**Background**

Small factories unload coated tubes from racks by hand, in rooms full of dust and overspray. They need a floor-standing six-axis handling arm that wears a cloth cover, stands on its own platform and carries a fork. It lifts the tubes from below, swings round and tips them out.

**Goals**

- Carry 10 kg, tool included, at 1.4 m from the swing axis to the wrist centre, in continuous two-shift work.
- Take one or two tubes, 7.5 kg in all. A single tube may bring the whole weight to one side.
- Swing through at least 300°, and end at a mechanical stop if the control fails at full speed.
- Turn each main axis at 200°/s and each wrist axis at 360°/s, moving singly.
- Hold its pose when the power fails, and remember its position.
- Let a fitter restore each axis's zero without measuring gear.

**Constraints**

- Tubes are 100 mm across and 250 mm long. The rack holds them 160 mm apart.
- The tool face follows ISO 9409-1-40-4-M6. The tool needs no power, air or signals.
- The platform fits a floor space 1.2 m square and takes M16 floor anchors. Everything together weighs at most 300 kg.
- No lead on the moving arm may lie outside the cover. The cover comes off for washing without taking the arm apart; the tool may be removed first.
- Batteries, if there are any, are changed without opening the cover.
- A separate cabinet supplies 200 V servo power, 24 V and 5 V.
- Volume is 400 a year, at a middle price.
- The maker is a machine builder with a general machining shop. It cannot pay for dies or permanent moulds, and its edge tumbler takes only small pieces.

The designer's answer:

**What the tubes ask of each axis**

I start at the fork, because it sets the wrist. Two prongs 160 mm apart match the rack, and each carries a 350 mm trough for a 250 mm tube. The fork comes to about 2.7 kg, so with 7.5 kg of tubes the wrist carries 10.2 kg. I size the drives for that.

The worst tube lies flush with the prong tips. Its centre is then 100 + 8 + 230 = 338 mm from the wrist centre and 80 mm to one side. It asks 7.5 × 9.81 × 0.338 = 25 N m of the bend axis, J5. Fork and head add about 6.5 N m. The last axis, J6, is driven through J5, so its reaction adds up to 8.5 N m more. J5 must hold about 40 N m.

For the shoulder I estimate 11 kg of upper arm, 16 of elbow, 11 of forearm and 2 of head. Stretched out level, J2 holds 9.81 × (11×0.31 + 16×0.66 + 11×1.09 + 2×1.28 + 2.7×1.45 + 7.5×1.58) = 435 N m. The same sum about the elbow gives J3 about 160 N m.

**Links that leave room for cloth and cables**

Reach is 150 mm from the swing axis to the shoulder, 625 mm of upper arm, and √(615² + 120²) = 627 mm from elbow to wrist centre: 1,402 mm. The 120 mm elbow offset lifts the roll housing, 60 mm in radius, 15 mm clear of the 90 mm square elbow motor.

A parallel link could bring that motor down to the shoulder. It would save only 3.15 × 9.81 × 0.625 = 19 N m at J2, and put a second moving link under the cloth. I keep one upper arm, set beside the turret, with the shoulder and elbow motors pointing the other way. That leaves the arm's outer side free for the harness to enter and leave on the joint axes.

Base and turret are sand-cast ductile iron. They sit close to the swing axis, so their weight costs little there and their stiffness helps every joint beyond. Past the shoulder I change to A356 sand castings. J2 has only some 40 N m in hand, or about 3 kg at the wrist centre, and iron links would use that up. Sand patterns suit 400 a year without dies. In return, the castings need draft, cores and 2.5 mm of stock on machined faces.

**Three large joints**

J1, J2 and J3 use bought cycloidal reducers, whose own main bearings carry the links. A motor on the swing axis would block the way for cables, so J1's stands 102 mm behind it and drives a hollow reducer through 24 and 78 teeth. In all that is 3.25 × 32.54 = 105.8 to 1.

A 1.8 kW motor of 5.7 N m gives J1 5.7 × 105.8 × 0.8 = 480 N m rated. The same motor at 105 to 1 gives J2 about 475, and 750 W at 126 to 1 gives J3 240. J1 carries no weight, only inertia: about 60 kg m² stretched out. Its 1,200 N m peak brings that to 230°/s, or 4 rad/s, in 0.2 s.

At that speed the arm holds ½ × 60 × 4² = 480 J, which the J1 stop must absorb. A hard pin would pass the blow to the castings. I choose a 24 mm pin of soft S355 in a 40 mm deep socket. Its plastic moment is about 24³/6 × 470 MPa = 1.08 kN m, so it bends by 0.44 rad, or 25°, and is then pulled out through a hatch and renewed.

**A slim wrist with its motors in the forearm**

Wrist motors at the elbow would need two concentric shafts through the roll axis, each about half a metre long and with bearings of its own. In the forearm they weigh 2.55 kg at 0.41 m, which costs J3 10 N m. I accept that. A 400 W and a 200 W motor lie side by side there.

Belts would leave most of the reduction to a unit at the joint. Instead, each motor drives a 24 to 56 tooth spur pair, then a bought hypoid set that turns the corner inside a cheek. J5 gets 70 to 1. J6 gets 46.7 to 1, and mitre gears take its motion on to the flange. J4 uses the same scheme with a crosswise motor under the roll housing.

J4 is rated at 45 N m against 32 with the wrist bent square. J5 has 50 against 40. J6 has 12 against 8.5, with the tube rolled to the 30° at which it leaves the trough. Each hypoid pinion runs in a steel cartridge with its bearings preloaded on the bench, so one shim under a flange sets the pinion's place in the mesh.

**Leads, platform and cover**

Twelve motor leads and an earth wire rise through a fixed tube in J1. Nine go round the shoulder axis into the hollow upper arm, and four of these pass on through the roll shaft. The tool needs none, so the wrist needs no passage for leads. Clips and ties hold the leads between the axes.

At J2's peak the platform sees 1,400 N m, while over its nearer edges its weight resists with at most 260 × 9.81 × 0.50 = 1,275 N m. It therefore stands by itself at rest but must be anchored to work. The deck is 15 mm plate on four square-tube legs, each with an anchor tab. It is too large to tumble, so a mill breaks its edges.

A hard shell would need sliding joints at every axis. A loose cloth suit follows the arm. One zip opens skirt, arm sleeve and hood; the forearm part slides off over the wrist once the fork is removed.

**Building and servicing it**

The swing unit is built on the bench and bolted to the deck. Motors, upper arm, elbow, forearm and wrist follow; elbow and wrist are built up on the bench first. Then come the harness, the lids, the panel, grease and the suit. In bearing fits where one ring is pressed, the other slides, so no press force goes through the balls. The one exception is the cross shaft's inner bearing, which is tight on both rings: its inner ring must be supported while the shaft is pressed in.

For zeroing, an 8 mm pin locks each main axis and a 4 mm pin or key each wrist axis. J3 is set at 45°, the others at zero. The backup cells sit in a drawer in the base, below the skirt's hem.

**Check against the brief**

The fence called for below belongs to the room and isn't in the model that follows. No arm is started up without it, and the design is not released before the trials of loaded swings are done.

- Payload and reach: reach is met at 1,402 mm. Carrying 10.2 kg there is met by rated torque, on paper only, and life in two-shift work is to be tested. J2 has the least margin, about 8%, and it rests on estimated masses, so I will weigh the first arm; if it is too heavy, J2 needs a larger motor. The fork takes 0.2 kg more than its share of the 10.
- Tubes: their weight is met, one-sided load included. Only gravity and friction hold them, so loaded swings must be gentle: more than 9.81 × tan 30° = 5.7 m/s² sideways rolls a tube out of its trough. Lengthwise only friction holds them: stretched out, 200°/s would pull with 3.5² × 1.74 = 21 m/s², more than twice their weight. Under load the controller must therefore cap every axis at 60°/s and 60°/s², a setting still to be made. Stretched out, a swing then pulls with 1.05² × 1.74 = 1.9 m/s² lengthwise and pushes with 1.05 × 1.74 = 1.8 m/s² sideways. That needs friction of 0.2, still to be proved on coated tubes. J2, J3 and J5 pull harder together, so their joint limit must be worked out; trials set the final values. The arm works only inside a fence with interlocked gates, since a runaway swing can still throw a tube with ½ × 7.5 × (4 × 1.74)² = 182 J, and the panels must be rated for that blow. With the wrist bent, a prong's outer corner reaches furthest: 1,402 + √(463² + 118² + 145²) = 1,901 mm from the swing axis. The fence stands outside that, so it takes floor beyond the platform. Less than 55 mm from the back plate, a tube's rear end would rub on the gusset, so a 60 mm aluminium rod on the plate stops each tube before that.
- Swing: met, 340°. The stop isn't proved: if the motor still pushes with 1,200 N m, the pin bends by 480 / (1,080 - 1,200 × 37.5 / 130) = 0.65 rad, or 37°. Whether it then still holds the turret must be worked out and tested, or the pin made thicker.
- Speed: met for single axes with the fork empty, at 225°/s or more on the main axes and 428°/s or more on the wrist. J5 and J6 share a path: turning against each other, their speeds may add up to only 5,000 / 46.7 × 6 = 642°/s. With tubes aboard, 60°/s misses both 200 and 360: the fork needs a passive catch, or the buyer must agree to slower loaded moves, which I have yet to ask.
- Holding on power loss: every motor has a spring brake; to be tested loaded. Encoders with backup cells keep the position.
- Zeroing by pin and cell change: met.
- Tool face: met, four M6 on a 40 mm circle round a 25 mm recess.
- Floor space: met, 1,088 × 1,000 mm over the tabs, which have 18 mm holes for the M16 anchors. Mass: met, estimated at 260 kg of the 300 allowed.
- Leads inside and cover removal: met. Dust tightness and the life of cloth and leads over full travel are to be tested: the leads through J4 are about 0.45 m long between their clips. Travel of 190° each way would twist them by 190 / 0.45 = 422° a metre, more than the 360° they are made for. J4's travel therefore ends at 130° each way, which twists them by 130 / 0.45 = 289° a metre. The motors aren't explosion-protected: the buyer must say whether dust or overspray can ignite.
- Price: not costed; castings and bought units must be priced before release.

Two weak spots remain. On this platform the upper arm would meet the deck at 130° forward, before it reaches J2's stop. The controller therefore ends the travel at 120°, where the arm's end is still 470 - 313 - 69 = 88 mm above the deck. The elbow axis is then 157 mm up, but the roll housing reaches 120 + 60 = 180 mm from it, and forearm and fork reach further. Keep-out zones set in the controller therefore hold all three clear of deck and floor, and the fork clear of the wrist. None of these limits helps if the controller fails. J2's one stop also ends its backward travel, so J2 needs a second stop that ends the forward travel short of 130°, and the zones need a safety-rated controller. The elbow's neck should stay under 100 MPa at J3's peak, an estimate to be tested, and it relies on the foundry's T6 heat treatment. Sand-cast A356-T6 endures only about 60 MPa of reversing stress, so the neck's fatigue life must be worked out, and the neck thickened if need be.

design.py (build123d, millimetres) builds the pieces and their assembly, and ends with product, the parts list, where each made piece names the folder of its shop programs. Its other words: bodies: what moves as one, the first standing still; joins: how the copies of a body hold; joints: a tree, each at 0 in the pose drawn; couples: gears, screws, belts and cables; cables: drawn only; order: each copy with the way it comes from, and how far; show: about six seconds of the product at work; slings: cloth or cord fast to two bodies; bends: pressed aside as the other moves; carries: the load of its use; yearly: how many are made in a year; spec: the ratings, loads, sizes and flows of such a product; drives: what moves each axis; tools: tool points with their payload; tolerances: datums, sizes and fits that matter, by piece. Part 1 of 5:

FILE: design.py
"""Six-axis handling arm, 10 kg at 1.4 m, in a cloth suit, with its platform and a two-prong fork."""

import math
from bisect import bisect
from functools import cache
from typing import NamedTuple

from build123d import *


# ---------------------------------------------------------------- links and pose
DECK_Z = 140
SHOULDER_X, SHOULDER_Z = 150, 470
UPPER_ARM = 625
ELBOW_OFFSET = 120
FOREARM = 615
WRIST = 100
SWING, LEAN, DIP, ROLL, BEND, TURN = 47, -4, 34, -4, 33, 3

# Each link's frame has x forward and y to the robot's left.
TURRET = Pos(0, 0, DECK_Z) * Rot(0, 0, 180)
BASE = TURRET * Rot(0, 0, -SWING)
UPPER = TURRET * Pos(SHOULDER_X, 0, SHOULDER_Z) * Rot(0, LEAN, 0)
ELBOW = UPPER * Pos(0, 0, UPPER_ARM) * Rot(0, DIP - LEAN, 0)
FORE = ELBOW * Pos(FOREARM, 0, ELBOW_OFFSET) * Rot(ROLL, 0, 0)
HEAD = FORE * Rot(0, -BEND, 0)
TOOL = HEAD * Pos(WRIST, 0, 0) * Rot(TURN, 0, 0)

# ---------------------------------------------------------------- shop standards
STOCK = 2.5  # on cast faces that are machined
DRAFT = 1.5
BLEND = 4  # where a boss or a limb grows out of a casting
LEAD = 0.5  # lead-in chamfer
EDGE_BREAK = 0.4  # on cut edges that a hand meets, where the piece is too large to be tumbled
SLIP = 0.04  # comes off a spigot that slides into its bore
TIGHT = 0.01  # by this a seat grips a bearing's ring (m5, N7)
SHIM = 0.5  # nominal; each shim is picked at assembly, in steps of 0.05
RUN_OUT = 3  # of a stud's thread, at its shoulder
GASKET_T, GASKET_W, GASKET_STEP = 1.5, 4, 1  # closed-cell foam, squeezed by a third
PITCH = {3: 0.5, 4: 0.7, 5: 0.8, 6: 1, 8: 1.25, 10: 1.5, 12: 1.75, 16: 2}
CLEAR = {3: 3.4, 4: 4.5, 5: 5.5, 6: 6.6, 8: 9, 10: 11, 16: 18}
CAP_HEAD = {3: (5.5, 2.5), 4: (7, 3), 5: (8.5, 4), 6: (10, 5), 8: (13, 6), 10: (16, 8), 16: (24, 14)}  # ISO 4762: head, key
BUTTON_HEAD = {3: (5.7, 2), 4: (7.6, 2.5), 5: (9.5, 3), 6: (10.5, 4)}  # ISO 7380: head, key
WASHER = {6: (6.4, 12, 1.6), 8: (8.4, 16, 1.6), 10: (10.5, 20, 2), 16: (17, 30, 3)}  # ISO 7089
KEY_DEPTH = {3: (3, 1.8), 4: (4, 2.5), 5: (5, 3), 6: (6, 3.5), 12: (8, 5)}  # DIN 6885: height, depth in the shaft
DRILL_POINT = 140
LINK_DOWEL = (6, 20)  # one clocks each flange from link to link
DIAMOND_LAND = 1  # beside a pilot, a dowel's head bears on two such lands only, and so allows 0.12 toward the axis or away from it
DIAMOND_GRIP = 0.02  # its shank is p6 in an H7 hole, so that none lies loose and turns its lands
DOWEL_FLOAT = 1  # each way, along the slot of a pair's second dowel
SPRING_PIN_WALL, SPRING_PIN_SLOT = 1, 0.6  # ISO 8752, as fitted
GAUGE_PIN, WRIST_GAUGE = 8, 4  # to master an axis, a pin or key of this size is pushed through both its links
UP = (Align.CENTER, Align.CENTER, Align.MIN)
SIDES = {"+X": (1, 0, 0), "-X": (-1, 0, 0), "+Y": (0, 1, 0), "-Y": (0, -1, 0), "+Z": (0, 0, 1), "-Z": (0, 0, -1)}


class Cut(NamedTuple):
    """A machined feature. It is sunk along -z of each place; a facing clears what stands above its place."""
    name: str
    kind: str  # facing, undercut, seat, bore, window, drill, tap, ream, sink, spot, edge
    places: list
    size: float | tuple  # a diameter, or length, width and corner radius
    depth: float
    through: bool = False
    island: float = 0  # a neck that an undercut leaves standing


class Round(NamedTuple):
    """A turned shape about z: where it starts, then (diameter, up to z) outside and inside."""
    start: float
    outside: tuple
    inside: tuple = ()


class Teeth(NamedTuple):
    module: float
    count: int
    start: float
    end: float


class Key(NamedTuple):
    width: float
    length: float
    shaft: float
    z: float


class Motor(NamedTuple):
    side: float
    length: float
    flange: float
    pilot: float
    pcd: float
    screw: int
    shaft_length: float
    key: Key


class Reducer(NamedTuple):
    flange: float
    flange_t: float
    pilot: float
    front: float
    output: float
    length: float  # from the seat to the output face
    case_screws: tuple  # thread, circle, count, first angle
    output_screws: tuple
    bore: float
    input: Round


class Hypoid(NamedTuple):
    """A pinion's starts, and how far the two ends of its cartridge lie from the ring's axis."""
    starts: int
    front: float
    back: float


class Stop(NamedTuple):
    """A screwed-in post: a stud, a wide foot with spanner flats, and a pin that carries the buffer."""
    thread: int
    stud: float
    foot: float
    foot_h: float
    flats: float
    pin: float
    buffer: float


def face(side, x=0, y=0, z=0):
    """A place on a face that looks toward the side named."""
    return Plane((x, y, z), x_dir=(0, 1, 0) if "X" in side else (1, 0, 0), z_dir=SIDES[side]).location


def circle_of(place, pcd, count, start=0):
    return [place * Rot(0, 0, start + 360 * k / count) * Pos(pcd / 2, 0, 0) for k in range(count)]


def corners(place, along, across):
    return [place * Pos(u * along / 2, v * across / 2, 0) for u, v in ((1, 1), (-1, 1), (-1, -1), (1, -1))]


def lift(places, height):
    return [place * Pos(0, 0, height) for place in places]


def behind(places, depth):
    """The same holes seen from the far face of a wall."""
    return [place * Pos(0, 0, -depth) * Rot(180, 0, 0) for place in places]


def clocked(place, other, tooth_of=0):
    """The place turned so that a gap, or a tooth of a gear of so many teeth, looks at the other axis."""
    to = (place.inverse() * other).position
    return place * Rot(0, 0, math.degrees(math.atan2(to.Y, to.X)) + (180 / tooth_of if tooth_of else 0))


def key_place(key):
    """The floor of a shaft's key seat, on its +x side."""
    return Plane((key.shaft / 2 - KEY_DEPTH[key.width][1], 0, key.z), x_dir=(0, 0, 1), z_dir=(1, 0, 0)).location


def keyway_top(key):
    return key.shaft / 2 + KEY_DEPTH[key.width][0] - KEY_DEPTH[key.width][1] + 0.2


def key_seat(key):
    depth = KEY_DEPTH[key.width][1]
    return Cut("key seat", "window", lift([key_place(key)], depth), (key.length + 0.2, key.width, key.width / 2), depth)


def sealed_seat(name, place, d, depth, cord=2):
    """A pilot bore with a step at its mouth that squeezes an O-ring by a fifth."""
    return [Cut(name + " O-ring step", "bore", [place], d + 2.7 * cord, 0.8 * cord), Cut(name, "seat", lift([place], -0.8 * cord), d, depth - 0.8 * cord)]


def sealed_window(name, place, size, depth):
    """An opening with a step at its mouth for a gasket; the lid is screwed down on the metal outside it."""
    length, width, r = size
    step = GASKET_W + 0.5
    return [Cut(name + " gasket step", "window", [place], (length + 2 * step, width + 2 * step, r + step), GASKET_STEP),
            Cut(name, "window", lift([place], -GASKET_STEP), size, depth - GASKET_STEP)]


def case_dowel(unit, seat=Pos()):
    return seat * Pos(unit.case_screws[1] / 2, 0, 0)


def output_dowel(unit, seat=Pos()):
    _, pcd, count, _ = unit.output_screws
    return seat * Rot(0, 0, 180 / count) * Pos(pcd / 2, 0, unit.length)


def dowel_hole(name, place, far_side=False, through=False):
    return Cut(name, "ream", behind([place], 0) if far_side else [place], LINK_DOWEL[0], LINK_DOWEL[1] / 2 + 1, through)


def dowel_slot(pair, d, depth):
    """The first dowel of a pair places the piece. The second only clocks it, in a slot that points at the first."""
    width = d + SLIP / 2
    return Cut("dowel slot", "window", [clocked(pair[1], pair[0])], (d + 2 * DOWEL_FLOAT, width, width / 2), depth)


def post_of(stop):
    return Round(-stop.stud, ((stop.thread, 0), (stop.foot, stop.foot_h), (stop.pin - 0.1, stop.foot_h + BUFFER_H)))


def spanner_flats(stop):
    return [Cut("spanner flats", "facing", circle_of(face("+Z", z=stop.foot_h - 8), stop.flats + 14, 2), (14, stop.foot + 4, 6), 9)]


def in_step(place, cord=2):
    return place * Pos(0, 0, -0.4 * cord)


# ---------------------------------------------------------------- bought drives
LARGE_MOTOR = Motor(130, 190, 12, 110, 145, 8, 55, Key(6, 22, 22, 24))
ELBOW_MOTOR = Motor(90, 140, 8, 80, 100, 6, 35, Key(5, 18, 16, 22))
ROLL_MOTOR = Motor(60, 116, 7, 50, 70, 5, 25, Key(3, 14, 9, 15))
WRIST_MOTOR = ROLL_MOTOR._replace(length=105)
MOTOR_PILOT_H, REDUCER_PILOT_H = 3, 22
J1_REDUCER = Reducer(222, 22, 182, 182, 150, 46, (10, 204, 8, 22.5), (10, 118, 9, 0), 54, Round(-34, ((60, -31), (96, -23), (64, 0)), ((54, 0),)))
J2_REDUCER = Reducer(183, 18, 140, 150, 128, 45, (8, 168, 12, 15), (10, 100, 9, 0), 8, Round(-66, ((36, -19), (18, 0)), ((22, -20),)))
J3_REDUCER = Reducer(133, 15, 105, 110, 94, 40, (5, 123, 12, 15), (8, 70, 8, 0), 8, Round(-43, ((28, -14), (14, 0)), ((16, -16),)))
J1_RATIO, J2_RATIO, J3_RATIO = 32.54, 105, 126
HYPOID_D, HYPOID_TEETH, HYPOID_OFFSET, HYPOID_BORE = 90, 60, 20, 40
J4_HYPOID, J5_HYPOID, J6_HYPOID = HYPOIDS = Hypoid(2, 48, 81), Hypoid(2, 62, 115), Hypoid(3, 62, 115)
RING_FACE = (32, 38, 44.5)  # radii of the teeth's toe, middle and heel
PINION_TIP, PINION_NOSE, PINION_HEAD, PINION_END = 16, 27, 44.5, 21.5  # diameter; its head from and to; its end behind the cartridge
HYPOID_DEPTH, HYPOID_FLANK, HYPOID_EASE = 1.6, 25, 0.1  # the flanks are drawn straight and eased; lapped, they mesh with 0.02 of play
RING_ROOT, RING_WEB, RING_BACK, RING_HUB = PINION_TIP / 2 + 0.2, 10, 15, (6, 42.5)  # from the pinion's axis
RING_TIPS = RING_ROOT - HYPOID_DEPTH
MESH_R, MESH_Z = (PINION_TIP / 2 + RING_TIPS) / 2, math.sqrt(RING_FACE[1] ** 2 - HYPOID_OFFSET ** 2)  # the pitch point, on the pinion
SHIMS = {"Pinion shim": (15, 21), "Roll shim": (40, 50), "Ring shim": (50, 62), "Trunnion shim": (35, 45), "Cross shim": (15, 21), "Mitre shim": (14, 20), "Spindle shim": (45, 55)}  # DIN 988
# The mitre gears are shrunk on, which holds 45 N m before their keys bear. A shim at each closes the mesh to 3.5 minutes of arc.
MITRE_MODULE, MITRE_TEETH, MITRE_BACK, MITRE_HUB, MITRE_PLAY, MITRE_GRIP = 2, 18, 29.5, 26, 0.02, 0.025
MITRE_KEY = Key(5, 14, 14, 22)
CENTRE_BEARING, ROLL_FRONT_BEARING, ROLL_REAR_BEARING = (60, 78, 10), (50, 80, 16), (40, 68, 15)  # 6812, 7010, 7008
PINION_BEARING, CROSS_BEARING, TRUNNION_BEARING = (15, 35, 11), (15, 32, 9), (35, 55, 10)  # 7202 B, 7002, 7907
HEAD_BEARING, FLANGE_BEARING = (40, 52, 7), (30, 55, 10)  # 6808, crossed rollers
HEAD_BALL = 3.5  # the head's bearing floats on its sleeve: its balls, in their deep groove, keep the inner ring in place
SEAL_GRIP = 0.25  # a lip seal's rubber case is this much larger than its bore (ISO 6194)
TUBE_SEAL, ROLL_FRONT_SEAL, ROLL_REAR_SEAL, TRUNNION_SEAL, FLANGE_SEAL = (50, 72, 8), (60, 80, 8), (35, 52, 7), (35, 42, 4), (40, 52, 7)

# ---------------------------------------------------------------- pinion cartridges
# Two bearings stand back to back on a steel shoulder, and are preloaded on the bench by the spacer and its shim. The cartridge slips into
# its bore, and the shim under its flange sets the mesh. At 93 N m the thrust is 3.6 kN, and the bearings' static load 2.1 of their 4.6 kN.
CARTRIDGE_D, CARTRIDGE_BORE, EAR_D, EAR_T, EAR_FLATS, EAR_ANGLE = 40, 29, 61, 6, 22, 42
EAR_SIDES = [Rot(0, 0, side + k * EAR_ANGLE) for side in (90, 270) for k in (-1, 0, 1)]
EAR_TURN, EAR_SCREWS = Rot(0, 0, 45), circle_of(Pos(), 50, 2)


def cartridge_of(gears):
    seat, width = PINION_BEARING[1] - TIGHT, PINION_BEARING[2]
    return Round(gears.front, ((CARTRIDGE_D - SLIP / 2, gears.back - EAR_T), (EAR_D, gears.back)), ((seat, gears.front + width), (CARTRIDGE_BORE, gears.back - width), (seat, gears.back)))


def cartridge_cuts(gears):
    return [Cut("flange sides", "facing", [side * Pos(EAR_FLATS + 8, 0, gears.back - EAR_T - 0.5) for side in EAR_SIDES], (16, EAR_D, 6), EAR_T + 1),
            Cut("screw holes", "drill", lift(EAR_SCREWS, gears.back), CLEAR[5], EAR_T, True)]


def cartridge_seat(gears):
    return Pos(0, 0, gears.back - EAR_T - SHIM) * EAR_TURN


# ---------------------------------------------------------------- spur gears
BACKLASH = 0.06
CENTRE_TEETH, SWING_PINION_TEETH = Teeth(2, 78, 0, 16), Teeth(2, 24, 36, 54)
ROLL_WHEEL_TEETH, ROLL_PINION_TEETH = Teeth(1, 98, 6, 14), Teeth(1, 42, 16, 25)
WRIST_WHEEL_TEETH, WRIST_PINION_TEETH = Teeth(0.8, 56, 6, 14), Teeth(0.8, 24, 16, 25)
WHEEL_KEY, WHEEL_NUT = Key(4, 10, 12, 7), (10, 16, 5)  # ISO 4035, M10 x 1


def tip_d(teeth):
    return teeth.module * (teeth.count + 2)


def centres(a, b):
    return a.module * (a.count + b.count) / 2


def gear_blank(teeth, start, hub, key):
    return Round(start, ((hub, teeth.start), (tip_d(teeth), teeth.end)), ((key.shaft, teeth.end),))


CENTRE_GEAR = Round(0, ((tip_d(CENTRE_TEETH), 16), (66, 19), (60 + TIGHT, 29)), ((60, 3.5), (54, 29)))
CENTRE_GEAR_SCREWS = circle_of(face("+Z", z=16), 82, 6)
CENTRE_GEAR_CUTS = [Cut("counterbores", "bore", CENTRE_GEAR_SCREWS, 11, 7), Cut("screw holes", "drill", lift(CENTRE_GEAR_SCREWS, -7), CLEAR[6], 9, True)]
SWING_PINION = gear_blank(SWING_PINION_TEETH, 10, 38, LARGE_MOTOR.key)
SWING_PINION_CUTS = [Cut("set screw", "tap", [face("+Y", 0, 19, 20)], 6, 9, True)]
ROLL_PINION, WRIST_PINION = (gear_blank(t, 6, 17, WRIST_MOTOR.key) for t in (ROLL_PINION_TEETH, WRIST_PINION_TEETH))
SMALL_PINION_CUTS = [Cut("set screw", "tap", [face("+Y", 0, 8.5, 10)], 3, 4.5, True)]
ROLL_WHEEL, WRIST_WHEEL = (gear_blank(t, 0, 21, WHEEL_KEY) for t in (ROLL_WHEEL_TEETH, WRIST_WHEEL_TEETH))

# ---------------------------------------------------------------- platform
DECK, DECK_T, DECK_R = 1000, 15, 2
ROBOT_ON_DECK = Pos(-30, 20, 0)
PLATFORM = BASE * ROBOT_ON_DECK.inverse()
BASE_BOLT_SQUARE = 280
SPARE_D = 18
SPARE_HOLES = corners(Pos(), 450, 450) + [Pos(u * 225, 0, 0) for u in (1, -1)] + [Pos(0, v * 300, 0) for v in (1, -1)]
BASE_DOWEL, DOWEL_X, DOWEL_Y = (10, 30), 156, 114
BASE_DOWELS, JACKING_HOLES = ([Pos(-x, v * y, 0) for v in (1, -1)] for x, y in ((DOWEL_X, DOWEL_Y), (DOWEL_Y, DOWEL_X)))
DECK_CUTS = [Cut("robot bolts", "tap", corners(ROBOT_ON_DECK, BASE_BOLT_SQUARE, BASE_BOLT_SQUARE), 16, DECK_T, True),
             Cut("robot dowels", "ream", [ROBOT_ON_DECK * p for p in BASE_DOWELS], BASE_DOWEL[0], DECK_T, True)]
LEG, LEG_WALL, LEG_R = 80, 5, 8
TAB_L, TAB_W, TAB_T, TAB_HOLE_X, TAB_VENT = 160, 92, 8, 88, 8
LEG_H = DECK_Z - DECK_T - TAB_T
LEGS = [Pos(u * 430, v * 454, -DECK_Z) * Rot(0, 0, 90 - 90 * u) for u in (1, -1) for v in (1, -1)]

# ---------------------------------------------------------------- base
BASE_SIDE, BASE_T, BASE_R = 345, 22, 36
CORNER_Z, CORNER_D, CORNER_SQUARE = 20, 116, 310
DRUM_D, DRUM_H, DRUM_WALL, DRUM_CEILING = 304, 120, 8, 106
J1_SEAT_Z = 178
J1_OUTPUT_Z = J1_SEAT_Z - J1_REDUCER.length
J1_SEAT = face("-Z", z=J1_SEAT_Z)
J1_OUTPUT_FACE, J1_O_RING = face("+Z", z=J1_OUTPUT_Z), 98
BASE_TOP = face("+Z", z=J1_OUTPUT_Z + 5)
BASE_CEILING = face("-Z", z=DRUM_CEILING)
BASE_BOLTS = corners(face("+Z", z=15), BASE_BOLT_SQUARE, BASE_BOLT_SQUARE)
J1_OUTPUT_SCREWS = circle_of(BASE_CEILING, *J1_REDUCER.output_screws[1:])
# The stops of J1 and J2 are pins in deep sockets, which take an overrun by bending and are then renewed. Stretched out, loaded and at full speed,
# J1 brings 480 J: 29 kN, and its pin bends 26 degrees. J2 brings 390 J: 32 kN, and 11 degrees
J1_STOP_R, STOP_SOCKET, BUFFER_H = 130, 40, 30
ARM_STOP = Stop(16, 22, 32, 31, 27, 20, 40)
SWING_PIN, SHOULDER_PIN, PIN_GRIP = 24, 25, 0.03
SWING_STOP = Round(-STOP_SOCKET, ((SWING_PIN + PIN_GRIP, 54),))
SWING_STOP_CUTS = [Cut("puller thread", "tap", [face("+Z", z=SWING_STOP.outside[0][1])], 8, 12)]
SHOULDER_STOP = Round(-STOP_SOCKET, ((SHOULDER_PIN + PIN_GRIP, 45), (ARM_STOP.pin - 0.1, 45 + BUFFER_H)))
BASE_STOP = face("+Z", 0, -J1_STOP_R, DRUM_H - 1.5)
J1_GAUGE = Pos(44, -124, 0)
J1_GREASE_INLET, FITTING_H = BASE_CEILING * Rot(0, 0, 140) * Pos(46, 0, 0), 14
BATTERY, BATTERY_BOX, BATTERY_FLANGE = face("+X", 154, 0, 47), (64, 20, 66), (92, 30, 3)  # a drawer that opens from outside
BATTERY_SCREWS = circle_of(Pos(), 78, 2)
PANEL_X, PANEL_Z, PANEL_W, PANEL_H, PANEL_T = -165, 71, 144, 88, 5
PANEL = face("-X", PANEL_X, 0, PANEL_Z) * Rot(0, 0, 180)  # its x runs to the robot's right, its y up
PANEL_SCREWS, PANEL_WINDOW = corners(Pos(), 130, 72), (112, 64, 10)
CABLE_TUBE = Round(-5, ((80, 0), (TUBE_SEAL[0] - SLIP, 150)), ((42, 150),))
TUBE_SCREWS = circle_of(face("-Z"), 66, 4, 45)
CABLE_TUBE_CUTS = [Cut("screw holes", "drill", lift(TUBE_SCREWS, 5), CLEAR[5], 5, True)]
TUBE_PLACE = Pos(0, 0, DRUM_CEILING)
TUBE_ENDS = [face("-Z", z=CABLE_TUBE.start), face("+Z", z=CABLE_TUBE.outside[-1][1])]
BASE_EARTH = BASE_CEILING * Pos(-70, 0, 0) * Rot(0, 0, 90)
LUG_T, LUG_REACH, LUG_H = 0.8, 9, 8
EARTH_WASHER = (5.3, 10, 0.6)  # DIN 6798 A, drawn pressed flat and without its teeth
BASE_CUTS = [
    Cut("mounting face", "facing", [face("-Z")], (BASE_SIDE + 20, BASE_SIDE + 20, 10), 4),
    Cut("screw pad", "facing", [BASE_CEILING], 158, 4),
    Cut("reducer screws", "drill", J1_OUTPUT_SCREWS, CLEAR[10], J1_OUTPUT_Z - DRUM_CEILING, True),
    Cut("cable tube screws", "tap", [TUBE_PLACE * p for p in TUBE_SCREWS], 5, 10),
    sealed_seat("cable tube", BASE_CEILING, TUBE_SEAL[0], 0)[0],
    Cut("earth screw", "tap", [BASE_EARTH], 5, 9),
    Cut("reducer boss", "facing", [BASE_TOP], 190, 4),
    Cut("reducer pilot", "seat", [BASE_TOP], J1_REDUCER.output, 5),
    Cut("O-ring recess", "bore", [J1_OUTPUT_FACE], J1_O_RING + 4, 1.6),
    Cut("cable tube seat", "seat", lift([J1_OUTPUT_FACE], -1.6), TUBE_SEAL[0], J1_OUTPUT_Z - DRUM_CEILING + STOCK),
    Cut("corner pads", "facing", corners(face("+Z", z=CORNER_Z), CORNER_SQUARE, CORNER_SQUARE), CORNER_D, 3),
    Cut("bolt seats", "facing", BASE_BOLTS, 36, 8),
    Cut("bolt holes", "drill", BASE_BOLTS, CLEAR[16], 15, True),
    Cut("deck dowel", "ream", lift(BASE_DOWELS[:1], CORNER_Z), BASE_DOWEL[0], CORNER_Z, True),
    dowel_slot(behind(BASE_DOWELS, 0), BASE_DOWEL[0], CORNER_Z + 1),
    Cut("jacking holes", "tap", lift(JACKING_HOLES, CORNER_Z), 10, CORNER_Z, True),
    dowel_hole("reducer dowel", output_dowel(J1_REDUCER, J1_SEAT), far_side=True),
    Cut("grease fitting", "tap", [J1_GREASE_INLET], 6, 8),
    Cut("grease way", "drill", [J1_GREASE_INLET], 4, J1_OUTPUT_Z - DRUM_CEILING, True),
    Cut("stop seat", "facing", [BASE_STOP], SWING_PIN + 6, 2),
    Cut("stop socket", "seat", [BASE_STOP], SWING_PIN, STOP_SOCKET),
    Cut("J1 mastering hole", "ream", lift([J1_GAUGE], DRUM_H), GAUGE_PIN, 6),
    Cut("battery seat", "facing", [BATTERY * Pos(0, 5, 0)], (BATTERY_FLANGE[0] + 30, BATTERY_FLANGE[1] + 16, 10), 6),
    Cut("battery window", "window", [BATTERY], (BATTERY_BOX[0] + 1, BATTERY_BOX[1] + 1, 4.5), 17),
    Cut("battery screws", "tap", [BATTERY * p for p in BATTERY_SCREWS], 4, 7),
    Cut("panel seat", "facing", [PANEL * Pos(0, 9, 0)], (PANEL_W + 36, PANEL_H + 22, 10), 6),
    *sealed_window("panel window", PANEL, PANEL_WINDOW, 16),
    Cut("panel screws", "tap", [PANEL * p for p in PANEL_SCREWS], 5, 9),
]

# ---------------------------------------------------------------- connector panel
POWER_SOCKET, SIGNAL_SOCKET, AIR_PORT, GREASE_PORT, EARTH_STUD = (PANEL * Pos(u, v, PANEL_T) for u, v in ((-28, 8), (15, 4), (42, 20), (42, 0), (40, -20.5)))
POWER_THREAD, SIGNAL_THREAD, AIR_THREAD = 40, 20, 12  # the fork needs no air: that port is capped, and has no hose
TRAY_T, TRAY_W, TRAY_L, TRAY_LIP, TRAY_BEND_R = 2, 92, 140, 16, 2
TRAY = Pos(PANEL_X, 0, 39.5)
TRAY_SCREWS = [face("+X", TRAY_T, y, 11) for y in (-16, 38)]
TRAY_EARTH, = behind([TRAY.inverse() * EARTH_STUD * Rot(0, 0, 180)], PANEL_T + TRAY_T)
BUNDLE_D, CLIP_H, WRIST_BUNDLE_D, WRIST_CLIP_H = 20, 15, 14, 42  # a bundle's leads, packed close
TRAY_CLIPS = [Pos(124, v * 33, TRAY_T) * Rot(0, 0, v * 20) for v in (-1, 1)]
BOARD_L, BOARD_W, BOARD_R, BOARD_T, BOARD_HOLE, STANDOFF_H, STANDOFF_D = 46, 90, 2, 1.6, 3.2, 6, 4.2
BOARD = Pos(46, 0, STANDOFF_H)  # on the tray
BOARD_SCREWS = corners(Pos(), 36, 80)
ENCODER_HEADERS = [(x, y) for y in (20, 0, -20) for x in (16, 7)]
TRUNK_HEADER, BATTERY_HEADER, LATCHED_H = (-15, -14), (-15, 22), 10
TERMINALS, TERMINAL_BLOCK = Pos(106, 0, TRAY_T), (44, 28, 20)
TERMINAL_SCREWS = circle_of(Pos(), 53, 2)
PANEL_CUTS = [Cut("tray screws", "tap", [PANEL.inverse() * TRAY * p for p in lift(TRAY_SCREWS, -TRAY_T)], 4, PANEL_T, True),
              Cut("earth screw", "tap", [PANEL.inverse() * EARTH_STUD], 5, PANEL_T, True)]

# ---------------------------------------------------------------- turret
BELL_R, BELL_WALL, BELL_Z, TUBE_SEAL_Z, TURRET_TOP = 152, 6, 124, 239, 250
J1_MOTOR = face("-Z", -centres(CENTRE_TEETH, SWING_PINION_TEETH), 0, 262)
J1_PAD, = behind([J1_MOTOR], 0)
CENTRE_PLACE = clocked(Pos(0, 0, 209), J1_MOTOR, CENTRE_TEETH.count)
J2_SEAT_Y, J2_MOTOR_Y, J2_BOSS_R = -40, 35, 97
J2_SEAT = face("-Y", SHOULDER_X, J2_SEAT_Y, SHOULDER_Z)
J2_MOTOR = face("-Y", SHOULDER_X, J2_MOTOR_Y, SHOULDER_Z) * Rot(0, 0, 180)
J2_PAD, = behind([J2_MOTOR], 0)
COLUMN = [(205, 44, 112, -62, 62, 20), (255, 44, 136, -58, 58, 20), (310, 46, 176, -42, 42, 18), (370, 56, 212, -34, 34, 16), (440, 72, 232, -31, 31, 14)]  # z, x0, x1, y0, y1, corner
COLUMN_ROOM = [(262, 54, 128, -46, 46, 12), (310, 55, 164, -33, 33, 12), (355, 62, 193, -26, 26, 10), (394, 104, 188, -18, 18, 8)]
COLUMN_WINDOW, COLUMN_WINDOW_D = (118, 322), 50
LUG_W, LUG_IN, LUG_Z = 18, 115, 156  # cast into the bell, it meets the J1 pin at 170.7 degrees
STOP_HATCH, STOP_WINDOW = face("+Z", 0, -J1_STOP_R, 194), (74, 27, 13)  # over the pin at J1 = 0: a bent one is seen and pulled through here
STOP_COVER_SCREWS = [Pos(u * 56, 7, 0) for u in (1, -1)]
J2_GAUGE = Pos(-20, 0, 108)  # from the axis, with the arm upright
J2_STOP = face("-Y", 84, J2_SEAT_Y, 380)
GUIDE_T = LID_T = 3
SHOULDER_GUIDES = [face("-Y", 14, y, 322) for y in (J2_SEAT_Y, GUIDE_T - J2_SEAT_Y)]  # for the arm's leads, and for those of J1 and J2
SHOULDER_GUIDE_SCREWS = [Pos(42, 22, 0), Pos(48, 42, 0)]
GUIDE_SCREWS = [SHOULDER_GUIDES[0] * p for p in SHOULDER_GUIDE_SCREWS] + behind([SHOULDER_GUIDES[1] * p for p in SHOULDER_GUIDE_SCREWS], -GUIDE_T)
# Grease crosses each reducer: J1's from the panel's port up to the roof, J2's and J3's from the motor's side to a plug in the upper arm's hub.
TURRET_PLUGS = [face("+Z", -18, -64, TURRET_TOP - 6), face("+Z", SHOULDER_X + 22, 0, SHOULDER_Z + J2_BOSS_R - 7)]
J1_CASE_SCREWS, J2_CASE_SCREWS = circle_of(J1_SEAT, *J1_REDUCER.case_screws[1:]), circle_of(J2_SEAT, *J2_REDUCER.case_screws[1:])
J1_MOTOR_SCREWS, J2_MOTOR_SCREWS = (circle_of(pad, LARGE_MOTOR.pcd, 4, 45) for pad in (J1_PAD, J2_PAD))
TURRET_CUTS = [
    Cut("J1 reducer seat", "facing", [J1_SEAT], J1_REDUCER.flange + 4, 4),
    *sealed_seat("J1 reducer pilot", J1_SEAT, J1_REDUCER.pilot + 0.1, REDUCER_PILOT_H + 1),  # too wide for the boring head, so it has a milled bore's play
    Cut("centre gear room", "bore", [face("-Z", z=201)], 170, 27),
    Cut("centre bearing", "seat", [face("-Z", z=228)], CENTRE_BEARING[1] + TIGHT, CENTRE_BEARING[2]),  # G7: the pinion's force stands still on this ring, so it slides in
    Cut("tube seal", "seat", [face("-Z", z=TUBE_SEAL_Z - 1)], TUBE_SEAL[1], TUBE_SEAL[2] + 1),
    Cut("J1 reducer screws", "tap", J1_CASE_SCREWS, 10, 21),
    dowel_hole("J1 reducer dowel", case_dowel(J1_REDUCER, J1_SEAT)),
    Cut("stop cover seat", "facing", [STOP_HATCH * Pos(0, -8, 0)], (140, 44, 7), 32),
    Cut("stop window", "window", [STOP_HATCH], STOP_WINDOW, 24),
    Cut("J1 mastering hole", "ream", lift([J1_GAUGE], STOP_HATCH.position.Z), GAUGE_PIN, 19, True),
    Cut("stop cover screws", "tap", [STOP_HATCH * p for p in STOP_COVER_SCREWS], 4, 7),
    Cut("J1 motor pad", "facing", [J1_PAD], (150, 156, 10), 4),
    *sealed_seat("J1 motor pilot", J1_PAD, LARGE_MOTOR.pilot, 5),
    Cut("pinion well", "bore", lift([J1_PAD], -5), 58, 53),
    Cut("J1 motor screws", "tap", J1_MOTOR_SCREWS, 8, 15),
    Cut("grease plug seats", "facing", TURRET_PLUGS, 18, 8),
    Cut("grease plugs", "tap", TURRET_PLUGS, 8, 10),
    Cut("J1 grease way", "drill", TURRET_PLUGS[:1], 5, 18, True),
    Cut("J2 grease way", "drill", TURRET_PLUGS[1:], 5, 34, True),
    Cut("J2 reducer seat", "facing", [J2_SEAT], 2 * J2_BOSS_R + 10, 4),
    Cut("stop and guide pads", "facing", [J2_STOP * Pos(-12, -16, 0), *behind([J2_STOP * Pos(-12, -16, 0)], -2 * J2_SEAT_Y)], 100, 4),
    *sealed_seat("J2 reducer pilot", J2_SEAT, J2_REDUCER.pilot, REDUCER_PILOT_H + 1),
    Cut("J2 motor pilot", "bore", lift([J2_MOTOR], 23), LARGE_MOTOR.pilot, 22),  # from the reducer's side, so that both pilots run in line
    Cut("J2 reducer screws", "tap", J2_CASE_SCREWS, 8, 14),
    dowel_hole("J2 reducer dowel", case_dowel(J2_REDUCER, J2_SEAT)),
    Cut("J2 stop socket", "seat", [J2_STOP], SHOULDER_PIN, STOP_SOCKET),
    Cut("drift hole", "drill", behind([J2_STOP], -2 * J2_SEAT_Y), 10, -2 * J2_SEAT_Y - STOP_SOCKET, True),
    Cut("J2 mastering hole", "ream", [J2_GAUGE * face("-Y", SHOULDER_X, J2_SEAT_Y + 2, SHOULDER_Z)], GAUGE_PIN, -J2_SEAT_Y - 2, True),
    Cut("harness guide screws", "tap", GUIDE_SCREWS, 5, 8.5),
    Cut("J2 motor pad", "facing", [J2_PAD], 2 * J2_BOSS_R + 10, 9),
    sealed_seat("J2 motor", J2_PAD, LARGE_MOTOR.pilot, 0)[0],
    Cut("J2 motor screws", "tap", J2_MOTOR_SCREWS, 8, 15),
]

# ---------------------------------------------------------------- upper arm
ARM_IN, ARM_OUT, ARM_FLOOR = -82, -160, -103  # y of the hubs' faces and of their floors
ARM_MID = (ARM_IN + ARM_OUT) / 2
ARM_HUBS = ((0, 86, 72, J2_REDUCER), (UPPER_ARM, 68, 55, J3_REDUCER))  # z, radius, radius of the cup, reducer
ARM_BEAM = [(50, -62, 62, -155, -87, 18), (130, -58, 88, -156, -86, 22), (230, -55, 104, -155.5, -86.5, 30), (365, -45, 116.5, -155, -87, 32), (490, -18, 84, -156, -86, 24), (590, -36, 52, -154, -88, 18)]
ARM_ROOM = [(45, -44, 44, -147, -107, 10), (130, -50, 80, -148, -95, 14), (230, -47, 96, -148, -94, 22), (365, -37, 108.5, -148, -94, 25), (490, -10, 76, -148, -95, 16), (595, -26, 38, -146, -107, 10)]
GROMMET_HOLE, GROMMET_LIP, COLLAR_D, COLLAR_H = 40, 2.2, BUNDLE_D + 4, 11  # a cable tie draws the collar tight on the harness
ARM_EARTH = face("-Y", 0, ARM_FLOOR, -22) * Rot(0, 0, 90)
SHOULDER_LID, ELBOW_LID = (face("-Y", 0, ARM_OUT, hub[0]) for hub in ARM_HUBS)
ARM_PLUGS = [face("-Y", 0, ARM_FLOOR, hub[0]) for hub in ARM_HUBS]
ARM_DOWELS = [output_dowel(hub[3], face("-Y", 0, ARM_IN - 3 + hub[3].length, hub[0])) for hub in ARM_HUBS]
J3_GAUGE, J3_MASTERED = Rot(0, 120, 0) * Pos(0, 0, 80), 45  # on the elbow housing; J3 is mastered at this angle, the other axes at 0


def lid_screws(hub):
    return circle_of(Pos(), hub[1] + hub[2] - 1, 6)


def output_screws(hub):
    return circle_of(face("-Y", 0, ARM_FLOOR, hub[0]), *hub[3].output_screws[1:])


UPPER_ARM_CUTS = [cut for hub, joint in zip(ARM_HUBS, ("J2", "J3")) for cut in (
    Cut(joint + " hub face", "facing", [face("+Y", 0, ARM_IN, hub[0])], 2 * hub[1] + 10, 4),
    Cut(joint + " output pilot", "seat", [face("+Y", 0, ARM_IN, hub[0])], hub[3].output, 3),
    Cut(joint + " lid seat", "facing", [face("-Y", 0, ARM_OUT, hub[0])], 2 * hub[1] + 10, 4),
    Cut(joint + " hub floor", "facing", [face("-Y", 0, ARM_FLOOR, hub[0])], hub[3].output - 4, 4),
    Cut(joint + " output screws", "drill", output_screws(hub), CLEAR[hub[3].output_screws[0]], 18, True),
    Cut(joint + " lid screws", "tap", [face("-Y", 0, ARM_OUT, hub[0]) * p for p in lid_screws(hub)], 4, 9))]
ARM_GATE_Z = -ARM_HUBS[0][1] - 2
ARM_TOOLING_HOLES = [face("-Y", x, ARM_OUT + 3, z) for x, z in ((-15, 140), (50, 140), (5, 330), (65, 330), (10, 510), (50, 510))]
UPPER_ARM_CUTS += [Cut("gate pad", "window", [face("-Y", 0, ARM_MID - 16, ARM_GATE_Z - 12)], (50, 24, 10), 32), Cut("tooling holes", "drill", ARM_TOOLING_HOLES, CLEAR[5], 72, True),
                   Cut("earth screw", "tap", [ARM_EARTH], 5, 9), Cut("grease outlets", "tap", ARM_PLUGS, 8, 18, True),
                   *(dowel_hole("output dowel", place, far_side=True) for place in ARM_DOWELS),
                   Cut("mastering holes", "ream", [p * face("+Y", y=ARM_IN - 3) for p in (J2_GAUGE, Pos(0, 0, UPPER_ARM) * Rot(0, J3_MASTERED, 0) * J3_GAUGE)], GAUGE_PIN, 19, True)]

# ---------------------------------------------------------------- elbow and roll drive
J3_SEAT_Y, J3_MOTOR_Y, J3_BOSS_R = -45, 6, 71
J3_SEAT = face("-Y", y=J3_SEAT_Y)
J3_MOTOR = face("-Y", y=J3_MOTOR_Y) * Rot(0, 0, 180)
J3_PAD, = behind([J3_MOTOR], 0)
J3_CASE_SCREWS, J3_MOTOR_SCREWS = circle_of(J3_SEAT, *J3_REDUCER.case_screws[1:]), circle_of(J3_PAD, ELBOW_MOTOR.pcd, 4, 45)
J3_STOP = face("-Y", 78, -76, 86)
ARM_LUG_R, ARM_LUG_ANGLE = 16, 104  # on the upper arm, in the stop's way: it ends J3 before the wrist meets the shoulder
ARM_LUG = Pos(0, ARM_MID - J3_STOP.position.Y, UPPER_ARM) * Rot(0, ARM_LUG_ANGLE, 0) * J3_STOP
ROLL_AXIS = face("+X", z=ELBOW_OFFSET)  # its z is the elbow's x
ROLLED = ROLL_AXIS * Rot(0, 0, ROLL)
BARREL_REAR, BARREL_FRONT, BARREL_R, NOSE_R, ROLL_PINION_X = 34, 127, 60, 46, 82
NECK_Y = J3_SEAT_Y - STOCK
NECK = [(38, -54), (76, -51, 9), (81, 20), (81, 100), (38, 100)]  # from the reducer's boss to the barrel: under 100 MPa at J3's peak torque
NECK_RIB = [(38, 52, 3), (52, 52, 6), (52, -10, 6), (66, -10, 6), (80, 22), (80, 95), (38, 95)]  # round the corner of the J3 motor
BARREL_BACK, BARREL_MOUTH = face("-X", BARREL_REAR, 0, ELBOW_OFFSET), face("+X", BARREL_FRONT, 0, ELBOW_OFFSET)
CAP_SCREWS = circle_of(face("-Z", z=BARREL_REAR), 108, 6, 30)
J4_PINION_AXIS = face("+Y", ROLL_PINION_X, 0, ELBOW_OFFSET - HYPOID_OFFSET)
CASE_SEAT_Y, CASE_MOTOR_Y, CASE_TOP_Y, CASE_TURN = 62, 70, 104, Rot(0, 0, 60)
J4_MOTOR = J4_PINION_AXIS * CASE_TURN * Pos(centres(ROLL_WHEEL_TEETH, ROLL_PINION_TEETH), 0, CASE_MOTOR_Y)
J4_PAD, = behind([J4_MOTOR], 0)
J4_MOTOR_SCREWS = circle_of(J4_PAD, ROLL_MOTOR.pcd, 4, 45)
J4_PINION, J4_ROTOR = clocked(J4_PINION_AXIS, J4_MOTOR, ROLL_WHEEL_TEETH.count), clocked(J4_MOTOR, J4_PINION_AXIS)
ON_CASE = J4_PINION_AXIS.inverse()  # the gear case is built about the pinion's axis
CASE_MOTOR = tuple((ON_CASE * J4_MOTOR).position)[:2]
CASE_WHEEL_R, CASE_MOTOR_R, CASE_FOOT_R = 61, 43, 33
CASE_FLOOR = cartridge_seat(J4_HYPOID).position.Z
CASE_SCREWS = circle_of(Pos(), 54, 4)
CASE_LID_SCREWS = circle_of(CASE_TURN, 113, 6)[1:] + [CASE_TURN * Pos(104, 9, 0)]
CASE_PLUG = face("-X", 2 - CASE_WHEEL_R, 0, 90)
ELBOW_PLUGS = [face("+Z", 70, 0, ELBOW_OFFSET + BARREL_R - 2), face("-Y", 50, NECK_Y + 2, 75), face("-X", 4 - J3_BOSS_R, -12, 0)]  # J4 in and out, J3 in
HARNESS_CLIP = face("-Y", 58, 3 - BARREL_R, ELBOW_OFFSET)
J4_GAUGE = Pos(0, 44, 0)
GUIDE_Y, GUIDE_SLOT = -70, 7  # the leads are slipped into the guide one by one
ELBOW_CUTS = [
    Cut("J3 reducer seat", "facing", [J3_SEAT], 2 * J3_BOSS_R + 4, 4),
    Cut("stop seat", "facing", [J3_STOP], ARM_STOP.foot + 6, 4),
    *sealed_seat("J3 reducer pilot", J3_SEAT, J3_REDUCER.pilot, REDUCER_PILOT_H + 1),
    Cut("J3 motor pilot", "seat", lift([J3_SEAT], -REDUCER_PILOT_H - 1), ELBOW_MOTOR.pilot, 27),  # from the reducer's side, so that both pilots run in line
    Cut("J3 reducer screws", "tap", J3_CASE_SCREWS, 5, 11.5),
    dowel_hole("J3 reducer dowel", case_dowel(J3_REDUCER, J3_SEAT)),
    Cut("J3 mastering hole", "ream", [J3_GAUGE * face("-Y", y=NECK_Y)], GAUGE_PIN, J3_MOTOR_Y - NECK_Y, True),
    Cut("stop counterbore", "bore", [J3_STOP], ARM_STOP.thread + 1, RUN_OUT),
    Cut("stop thread", "tap", lift([J3_STOP], -RUN_OUT), ARM_STOP.thread, ARM_STOP.stud),
    Cut("J3 motor pad", "facing", [J3_PAD * Pos(16, -16, 0)], (130, 130, 10), 4),
    sealed_seat("J3 motor", J3_PAD, ELBOW_MOTOR.pilot, 0)[0],
    Cut("J3 motor screws", "tap", J3_MOTOR_SCREWS, 6, 14),
    Cut("gear case seat", "facing", lift([J4_PINION_AXIS], CASE_SEAT_Y), 2 * CASE_FOOT_R + 10, 4),
    *sealed_seat("cartridge bore", J4_PINION_AXIS * Pos(0, 0, CASE_SEAT_Y), CARTRIDGE_D, CASE_SEAT_Y - J4_HYPOID.front + 1, 1.5),
    Cut("pinion way", "bore", lift([J4_PINION_AXIS], J4_HYPOID.front - 1), 23, 28),
    Cut("gear case screws", "tap", lift([J4_PINION_AXIS * p for p in CASE_SCREWS], CASE_SEAT_Y), 5, 14),
    Cut("bearing cap seat", "facing", [BARREL_BACK], 124, 78),
    *sealed_seat("bearing cap pilot", BARREL_BACK, 96, ROLL_PINION_X - 4 - BARREL_REAR, 1.5),
    Cut("bearing cap screws", "tap", [ROLL_AXIS * p for p in CAP_SCREWS], 5, 16),
    Cut("nose face", "facing", [BARREL_MOUTH], 2 * NOSE_R + 22, 5),
    Cut("J4 mastering hole", "ream", [BARREL_MOUTH * J4_GAUGE], WRIST_GAUGE, 6),
    Cut("front bearing and seal", "seat", [BARREL_MOUTH], ROLL_FRONT_BEARING[1] - TIGHT, 27),
    Cut("grease plug seats", "facing", ELBOW_PLUGS, 18, 12),
    Cut("J4 grease inlet", "tap", ELBOW_PLUGS[:1], 8, 11, True),
    Cut("grease plugs", "tap", ELBOW_PLUGS[1:], 8, 10),
    Cut("grease ways", "drill", ELBOW_PLUGS[1:], 5, 36, True),
    Cut("harness clip seat", "facing", [HARNESS_CLIP], 18, 4),
    Cut("harness clip", "tap", [HARNESS_CLIP], 8, 13, True),
]
GEAR_CASE_CUTS = [
    Cut("lid seat", "facing", [Pos(15, 25, CASE_TOP_Y)], 190, 4),
    Cut("wheel room", "bore", [Pos(0, 0, CASE_TOP_Y)], 104, CASE_TOP_Y - J4_HYPOID.back),
    Cut("pinion room", "bore", [Pos(*CASE_MOTOR, CASE_TOP_Y)], 52, CASE_TOP_Y - J4_HYPOID.back),
    Cut("flange recess", "bore", [Pos(0, 0, J4_HYPOID.back)], 65, J4_HYPOID.back - CASE_FLOOR),
    Cut("cartridge bore", "seat", [Pos(0, 0, CASE_FLOOR)], CARTRIDGE_D, CASE_FLOOR - CASE_SEAT_Y + 1),
    Cut("case screws", "drill", lift(CASE_SCREWS, CASE_FLOOR), CLEAR[5], CASE_FLOOR - CASE_SEAT_Y, True),
    Cut("cartridge screws", "tap", [cartridge_seat(J4_HYPOID) * p for p in EAR_SCREWS], 5, CASE_FLOOR - CASE_SEAT_Y, True),
    Cut("lid screws", "tap", lift(CASE_LID_SCREWS, CASE_TOP_Y), 4, 9),
    Cut("motor pad", "facing", [ON_CASE * J4_PAD * Pos(9, 0, 0)], (82, 70, 7), 5),
    Cut("foot", "facing", [face("-Z", z=CASE_SEAT_Y)], 2 * CASE_FOOT_R + 8, 4),
    Cut("grease plug seat", "facing", [CASE_PLUG], 14, 4),
    Cut("grease plug", "tap", [CASE_PLUG], 6, 8, True),
    *sealed_seat("motor pilot", ON_CASE * J4_PAD, ROLL_MOTOR.pilot, 13, 1.5),
    Cut("motor screws", "tap", [ON_CASE * p for p in J4_MOTOR_SCREWS], 5, 13),
]
ROLL_FLANGE_D, ROLL_FLANGE_T, ROLL_FACE, ROLL_FRONT_SEAT = 96, 10, 144, 100
ROLL_THREAD, ROLL_KEY = (40, 1.5, 14, 25), Key(12, 32, 42, 59)  # diameter, pitch, from, to: for a KM8 nut
ROLL_SHAFT = Round(4, ((35, 14), (40, 25), (40 - TIGHT, 41), (ROLL_KEY.shaft - TIGHT, 77), (50 - TIGHT, 116), (60, ROLL_FACE - ROLL_FLANGE_T), (ROLL_FLANGE_D, ROLL_FACE), (50 - SLIP, 147)), ((28, 147),))
RING_SPACER = Round(ROLL_PINION_X - RING_HUB[0], ((57, ROLL_FRONT_SEAT - SHIM),), ((50.1, ROLL_FRONT_SEAT - SHIM),))
ROLL_FLANGE_SCREWS, ROLL_DOWEL = circle_of(face("+Z", z=ROLL_FACE), 82, 8, 22.5), face("+Z", 0, -40, ROLL_FACE)
ROLL_SHAFT_CUTS = [Cut("flange screws", "tap", ROLL_FLANGE_SCREWS, 6, ROLL_FLANGE_T, True), dowel_hole("forearm dowel", ROLL_DOWEL, through=True),
                   Cut("mastering hole", "ream", lift([J4_GAUGE], ROLL_FACE), WRIST_GAUGE, ROLL_FLANGE_T, True), key_seat(ROLL_KEY)]
CAP_FACE, COVER_FACE, CAP_SPIGOT = 24, 16, 76
BEARING_CAP = Round(20, ((CAP_SPIGOT - SLIP, CAP_FACE), (118, BARREL_REAR), (96 - SLIP, 42)), ((68 - TIGHT, 39), (60, 42)))
BEARING_CAP_CUTS = [Cut("screw holes", "drill", lift(CAP_SCREWS, BARREL_REAR - CAP_FACE), CLEAR[5], BARREL_REAR - CAP_FACE, True)]
SEAL_COVER = Round(5, ((72, COVER_FACE), (118, CAP_FACE)), ((52, 12), (44, 14), (62, 19.5), (CAP_SPIGOT, CAP_FACE - 1.2), (CAP_SPIGOT + 4, CAP_FACE)))
SEAL_COVER_CUTS = [Cut("screw holes", "drill", lift(CAP_SCREWS, BARREL_REAR - COVER_FACE), CLEAR[5], CAP_FACE - COVER_FACE, True)]
CABLE_LINER = Round(0, ((27.7, 147), (46, 149)), ((22, 149),))  # its flange is caught between the roll shaft and the forearm

# ---------------------------------------------------------------- forearm and wrist
FOREARM_REAR, FOREARM_FRONT, FOREARM_FLANGE_T, PLATE_T = ROLL_FACE - FOREARM, -146, 14, 8
ON_ROLL_SHAFT = face("+X", -FOREARM)
FORK_REAR = FOREARM_FRONT + PLATE_T
WRIST_SECTION = (182, 104, 30)
FOREARM_SKIN = [(-462, 62, 62, 28), (-420, 62, 60, 27), (-375, 78, 61, 27), (-325, 118, 67, 25), (-272, 151, 77, 20), (-215, 167, 88, 23), (-173, 180, 101, 29), (-143, *WRIST_SECTION)]  # x, width, height, corner
FOREARM_ROOM = [(-452, 46, 46, 19), (-420, 48, 46, 20), (-375, 65, 50, 21), (-325, 105, 56, 19), (-272, 138, 65, 13), (-215, 146, 72, 10), (-173, 144, 72, 10), (-140, 142, 68, 8)]
HATCH, HATCH_SIZE, HATCH_RECESS = face("-Z", -298, 0, -45), (94, 96, 12), 8
HATCH_SCREWS, HATCH_WINDOW, HATCH_CLIP = corners(Pos(), 80, 82), (70, 68, 10), Pos(-26, 0, 0)
WRIST_SCREWS = [face("+X", 0, y, z) for y in (-24, 0, 24) for z in (-44, 44)]
WRIST_DOWELS, WRIST_DOWEL_HOLE = [face("+X", 0, v * 81, -v * 18) for v in (1, -1)], (5, 7)
FOREARM_CUTS = [
    Cut("front face", "facing", [face("+X", FOREARM_FRONT)], (200, 124, 10), 5),
    Cut("wrist screws", "tap", lift(WRIST_SCREWS, FOREARM_FRONT), 5, 13),
    Cut("dowel", "ream", lift(WRIST_DOWELS[:1], FOREARM_FRONT), *WRIST_DOWEL_HOLE),
    dowel_slot(lift(WRIST_DOWELS, FOREARM_FRONT), *WRIST_DOWEL_HOLE),
    Cut("rear face", "facing", [face("-X", FOREARM_REAR)], 100, 5),
    Cut("shaft pilot", "seat", [face("-X", FOREARM_REAR)], 50, 5.2),
    Cut("back of the flange", "undercut", [face("-X", FOREARM_REAR + FOREARM_FLANGE_T)], ROLL_FLANGE_D + 2, 10, island=68),
    Cut("shaft screws", "drill", [ON_ROLL_SHAFT * p for p in behind(ROLL_FLANGE_SCREWS, 0)], CLEAR[6], FOREARM_FLANGE_T, True),
    Cut("shaft dowel", "ream", behind([ON_ROLL_SHAFT * ROLL_DOWEL], 0), LINK_DOWEL[0], FOREARM_FLANGE_T, True),
    Cut("way for the mastering pin", "drill", behind([ON_ROLL_SHAFT * J4_GAUGE], -ROLL_FACE), CLEAR[WRIST_GAUGE], FOREARM_FLANGE_T, True),
    Cut("hatch seat", "facing", [HATCH], (HATCH_SIZE[0] + 6, HATCH_SIZE[1] + 12, 10), 4),
    *sealed_window("hatch", HATCH, HATCH_WINDOW, 20),
    Cut("hatch screws", "tap", [HATCH * p for p in HATCH_SCREWS], 4, 7),
]
PINION_Y, WRIST_MOTOR_Y = 61, 36

J5_MOTOR, J6_MOTOR = (face("+X", FOREARM_FRONT, v * WRIST_MOTOR_Y, 0) for v in (-1, 1))
J5_PINION_AXIS, J6_PINION_AXIS = (face("-X", 0, v * PINION_Y, v * HYPOID_OFFSET) for v in (-1, 1))
J5_PINION, J5_ROTOR = clocked(J5_PINION_AXIS, J5_MOTOR, WRIST_WHEEL_TEETH.count), clocked(J5_MOTOR, J5_PINION_AXIS)
J6_PINION, J6_ROTOR = clocked(J6_PINION_AXIS, J6_MOTOR, WRIST_WHEEL_TEETH.count), clocked(J6_MOTOR, J6_PINION_AXIS)
WRIST_PADS = behind([J5_MOTOR, J6_MOTOR], 0)
WRIST_MOTOR_SCREWS = [p for pad in WRIST_PADS for p in circle_of(pad, WRIST_MOTOR.pcd, 4, 45)]
MOTOR_PLATE = face("+X", FOREARM_FRONT)
MOTOR_PLATE_CUTS = [cut._replace(places=[MOTOR_PLATE.inverse() * p for p in cut.places]) for cut in (
    *(cut for pad in WRIST_PADS for cut in sealed_seat("motor pilot", pad, WRIST_MOTOR.pilot, PLATE_T + 0.5, 1.5)),
    Cut("motor screws", "tap", WRIST_MOTOR_SCREWS, 5, PLATE_T, True),
    Cut("wrist screws", "drill", behind(WRIST_SCREWS, -FOREARM_FRONT), CLEAR[5], PLATE_T, True),
    Cut("dowels", "ream", behind(WRIST_DOWELS, -FOREARM_FRONT), 5, PLATE_T, True))]
CHEEK_R, CHEEK_IN, CHEEK_FLOOR, CHEEK_OUT, GAP_FLOOR, RING_ROOM = 55, 37, 48, 79, -105, 93
RIGHT, LEFT = face("-Y"), face("+Y")  # outward along J5: its own drive is on the right, that of J6 on the left
PINION_AXES = [J5_PINION_AXIS, J6_PINION_AXIS]
COVER_SCREWS = circle_of(face("+Z", z=CHEEK_OUT), 102, 6)
SLEEVE_SEAT, SLEEVE_PILOT = LEFT * Pos(0, 0, CHEEK_FLOOR - 4), 42
SLEEVE_SCREWS = circle_of(face("+Z", z=CHEEK_FLOOR), 71, 4, 15)
RING_SCREWS = circle_of(face("+Z", z=PINION_Y + RING_WEB), 51, 6)
# A pilot centres each ring gear. Its two dowels are spring pins, which give to the scatter of their holes; at 93 N m each takes 1.9 of its 8.8 kN.
RING_DOWEL, RING_DOWELS = (5, 10), circle_of(face("+Z", z=PINION_Y + RING_WEB), 50, 2, 90)
TRUNNION_SCREWS = circle_of(face("+Z", z=32), 18.5, 4, 45)
TRUNNION_DOWELS = circle_of(face("+Z", z=32), 24, 2, 90)
FORK_SEATS = [axis * cartridge_seat(J5_HYPOID) for axis in PINION_AXES]
FORK_FLOOR = cartridge_seat(J5_HYPOID).position.Z
J5_GAUGE, GAUGE_EAR_R = LEFT * Pos(60, 0, 0), 7
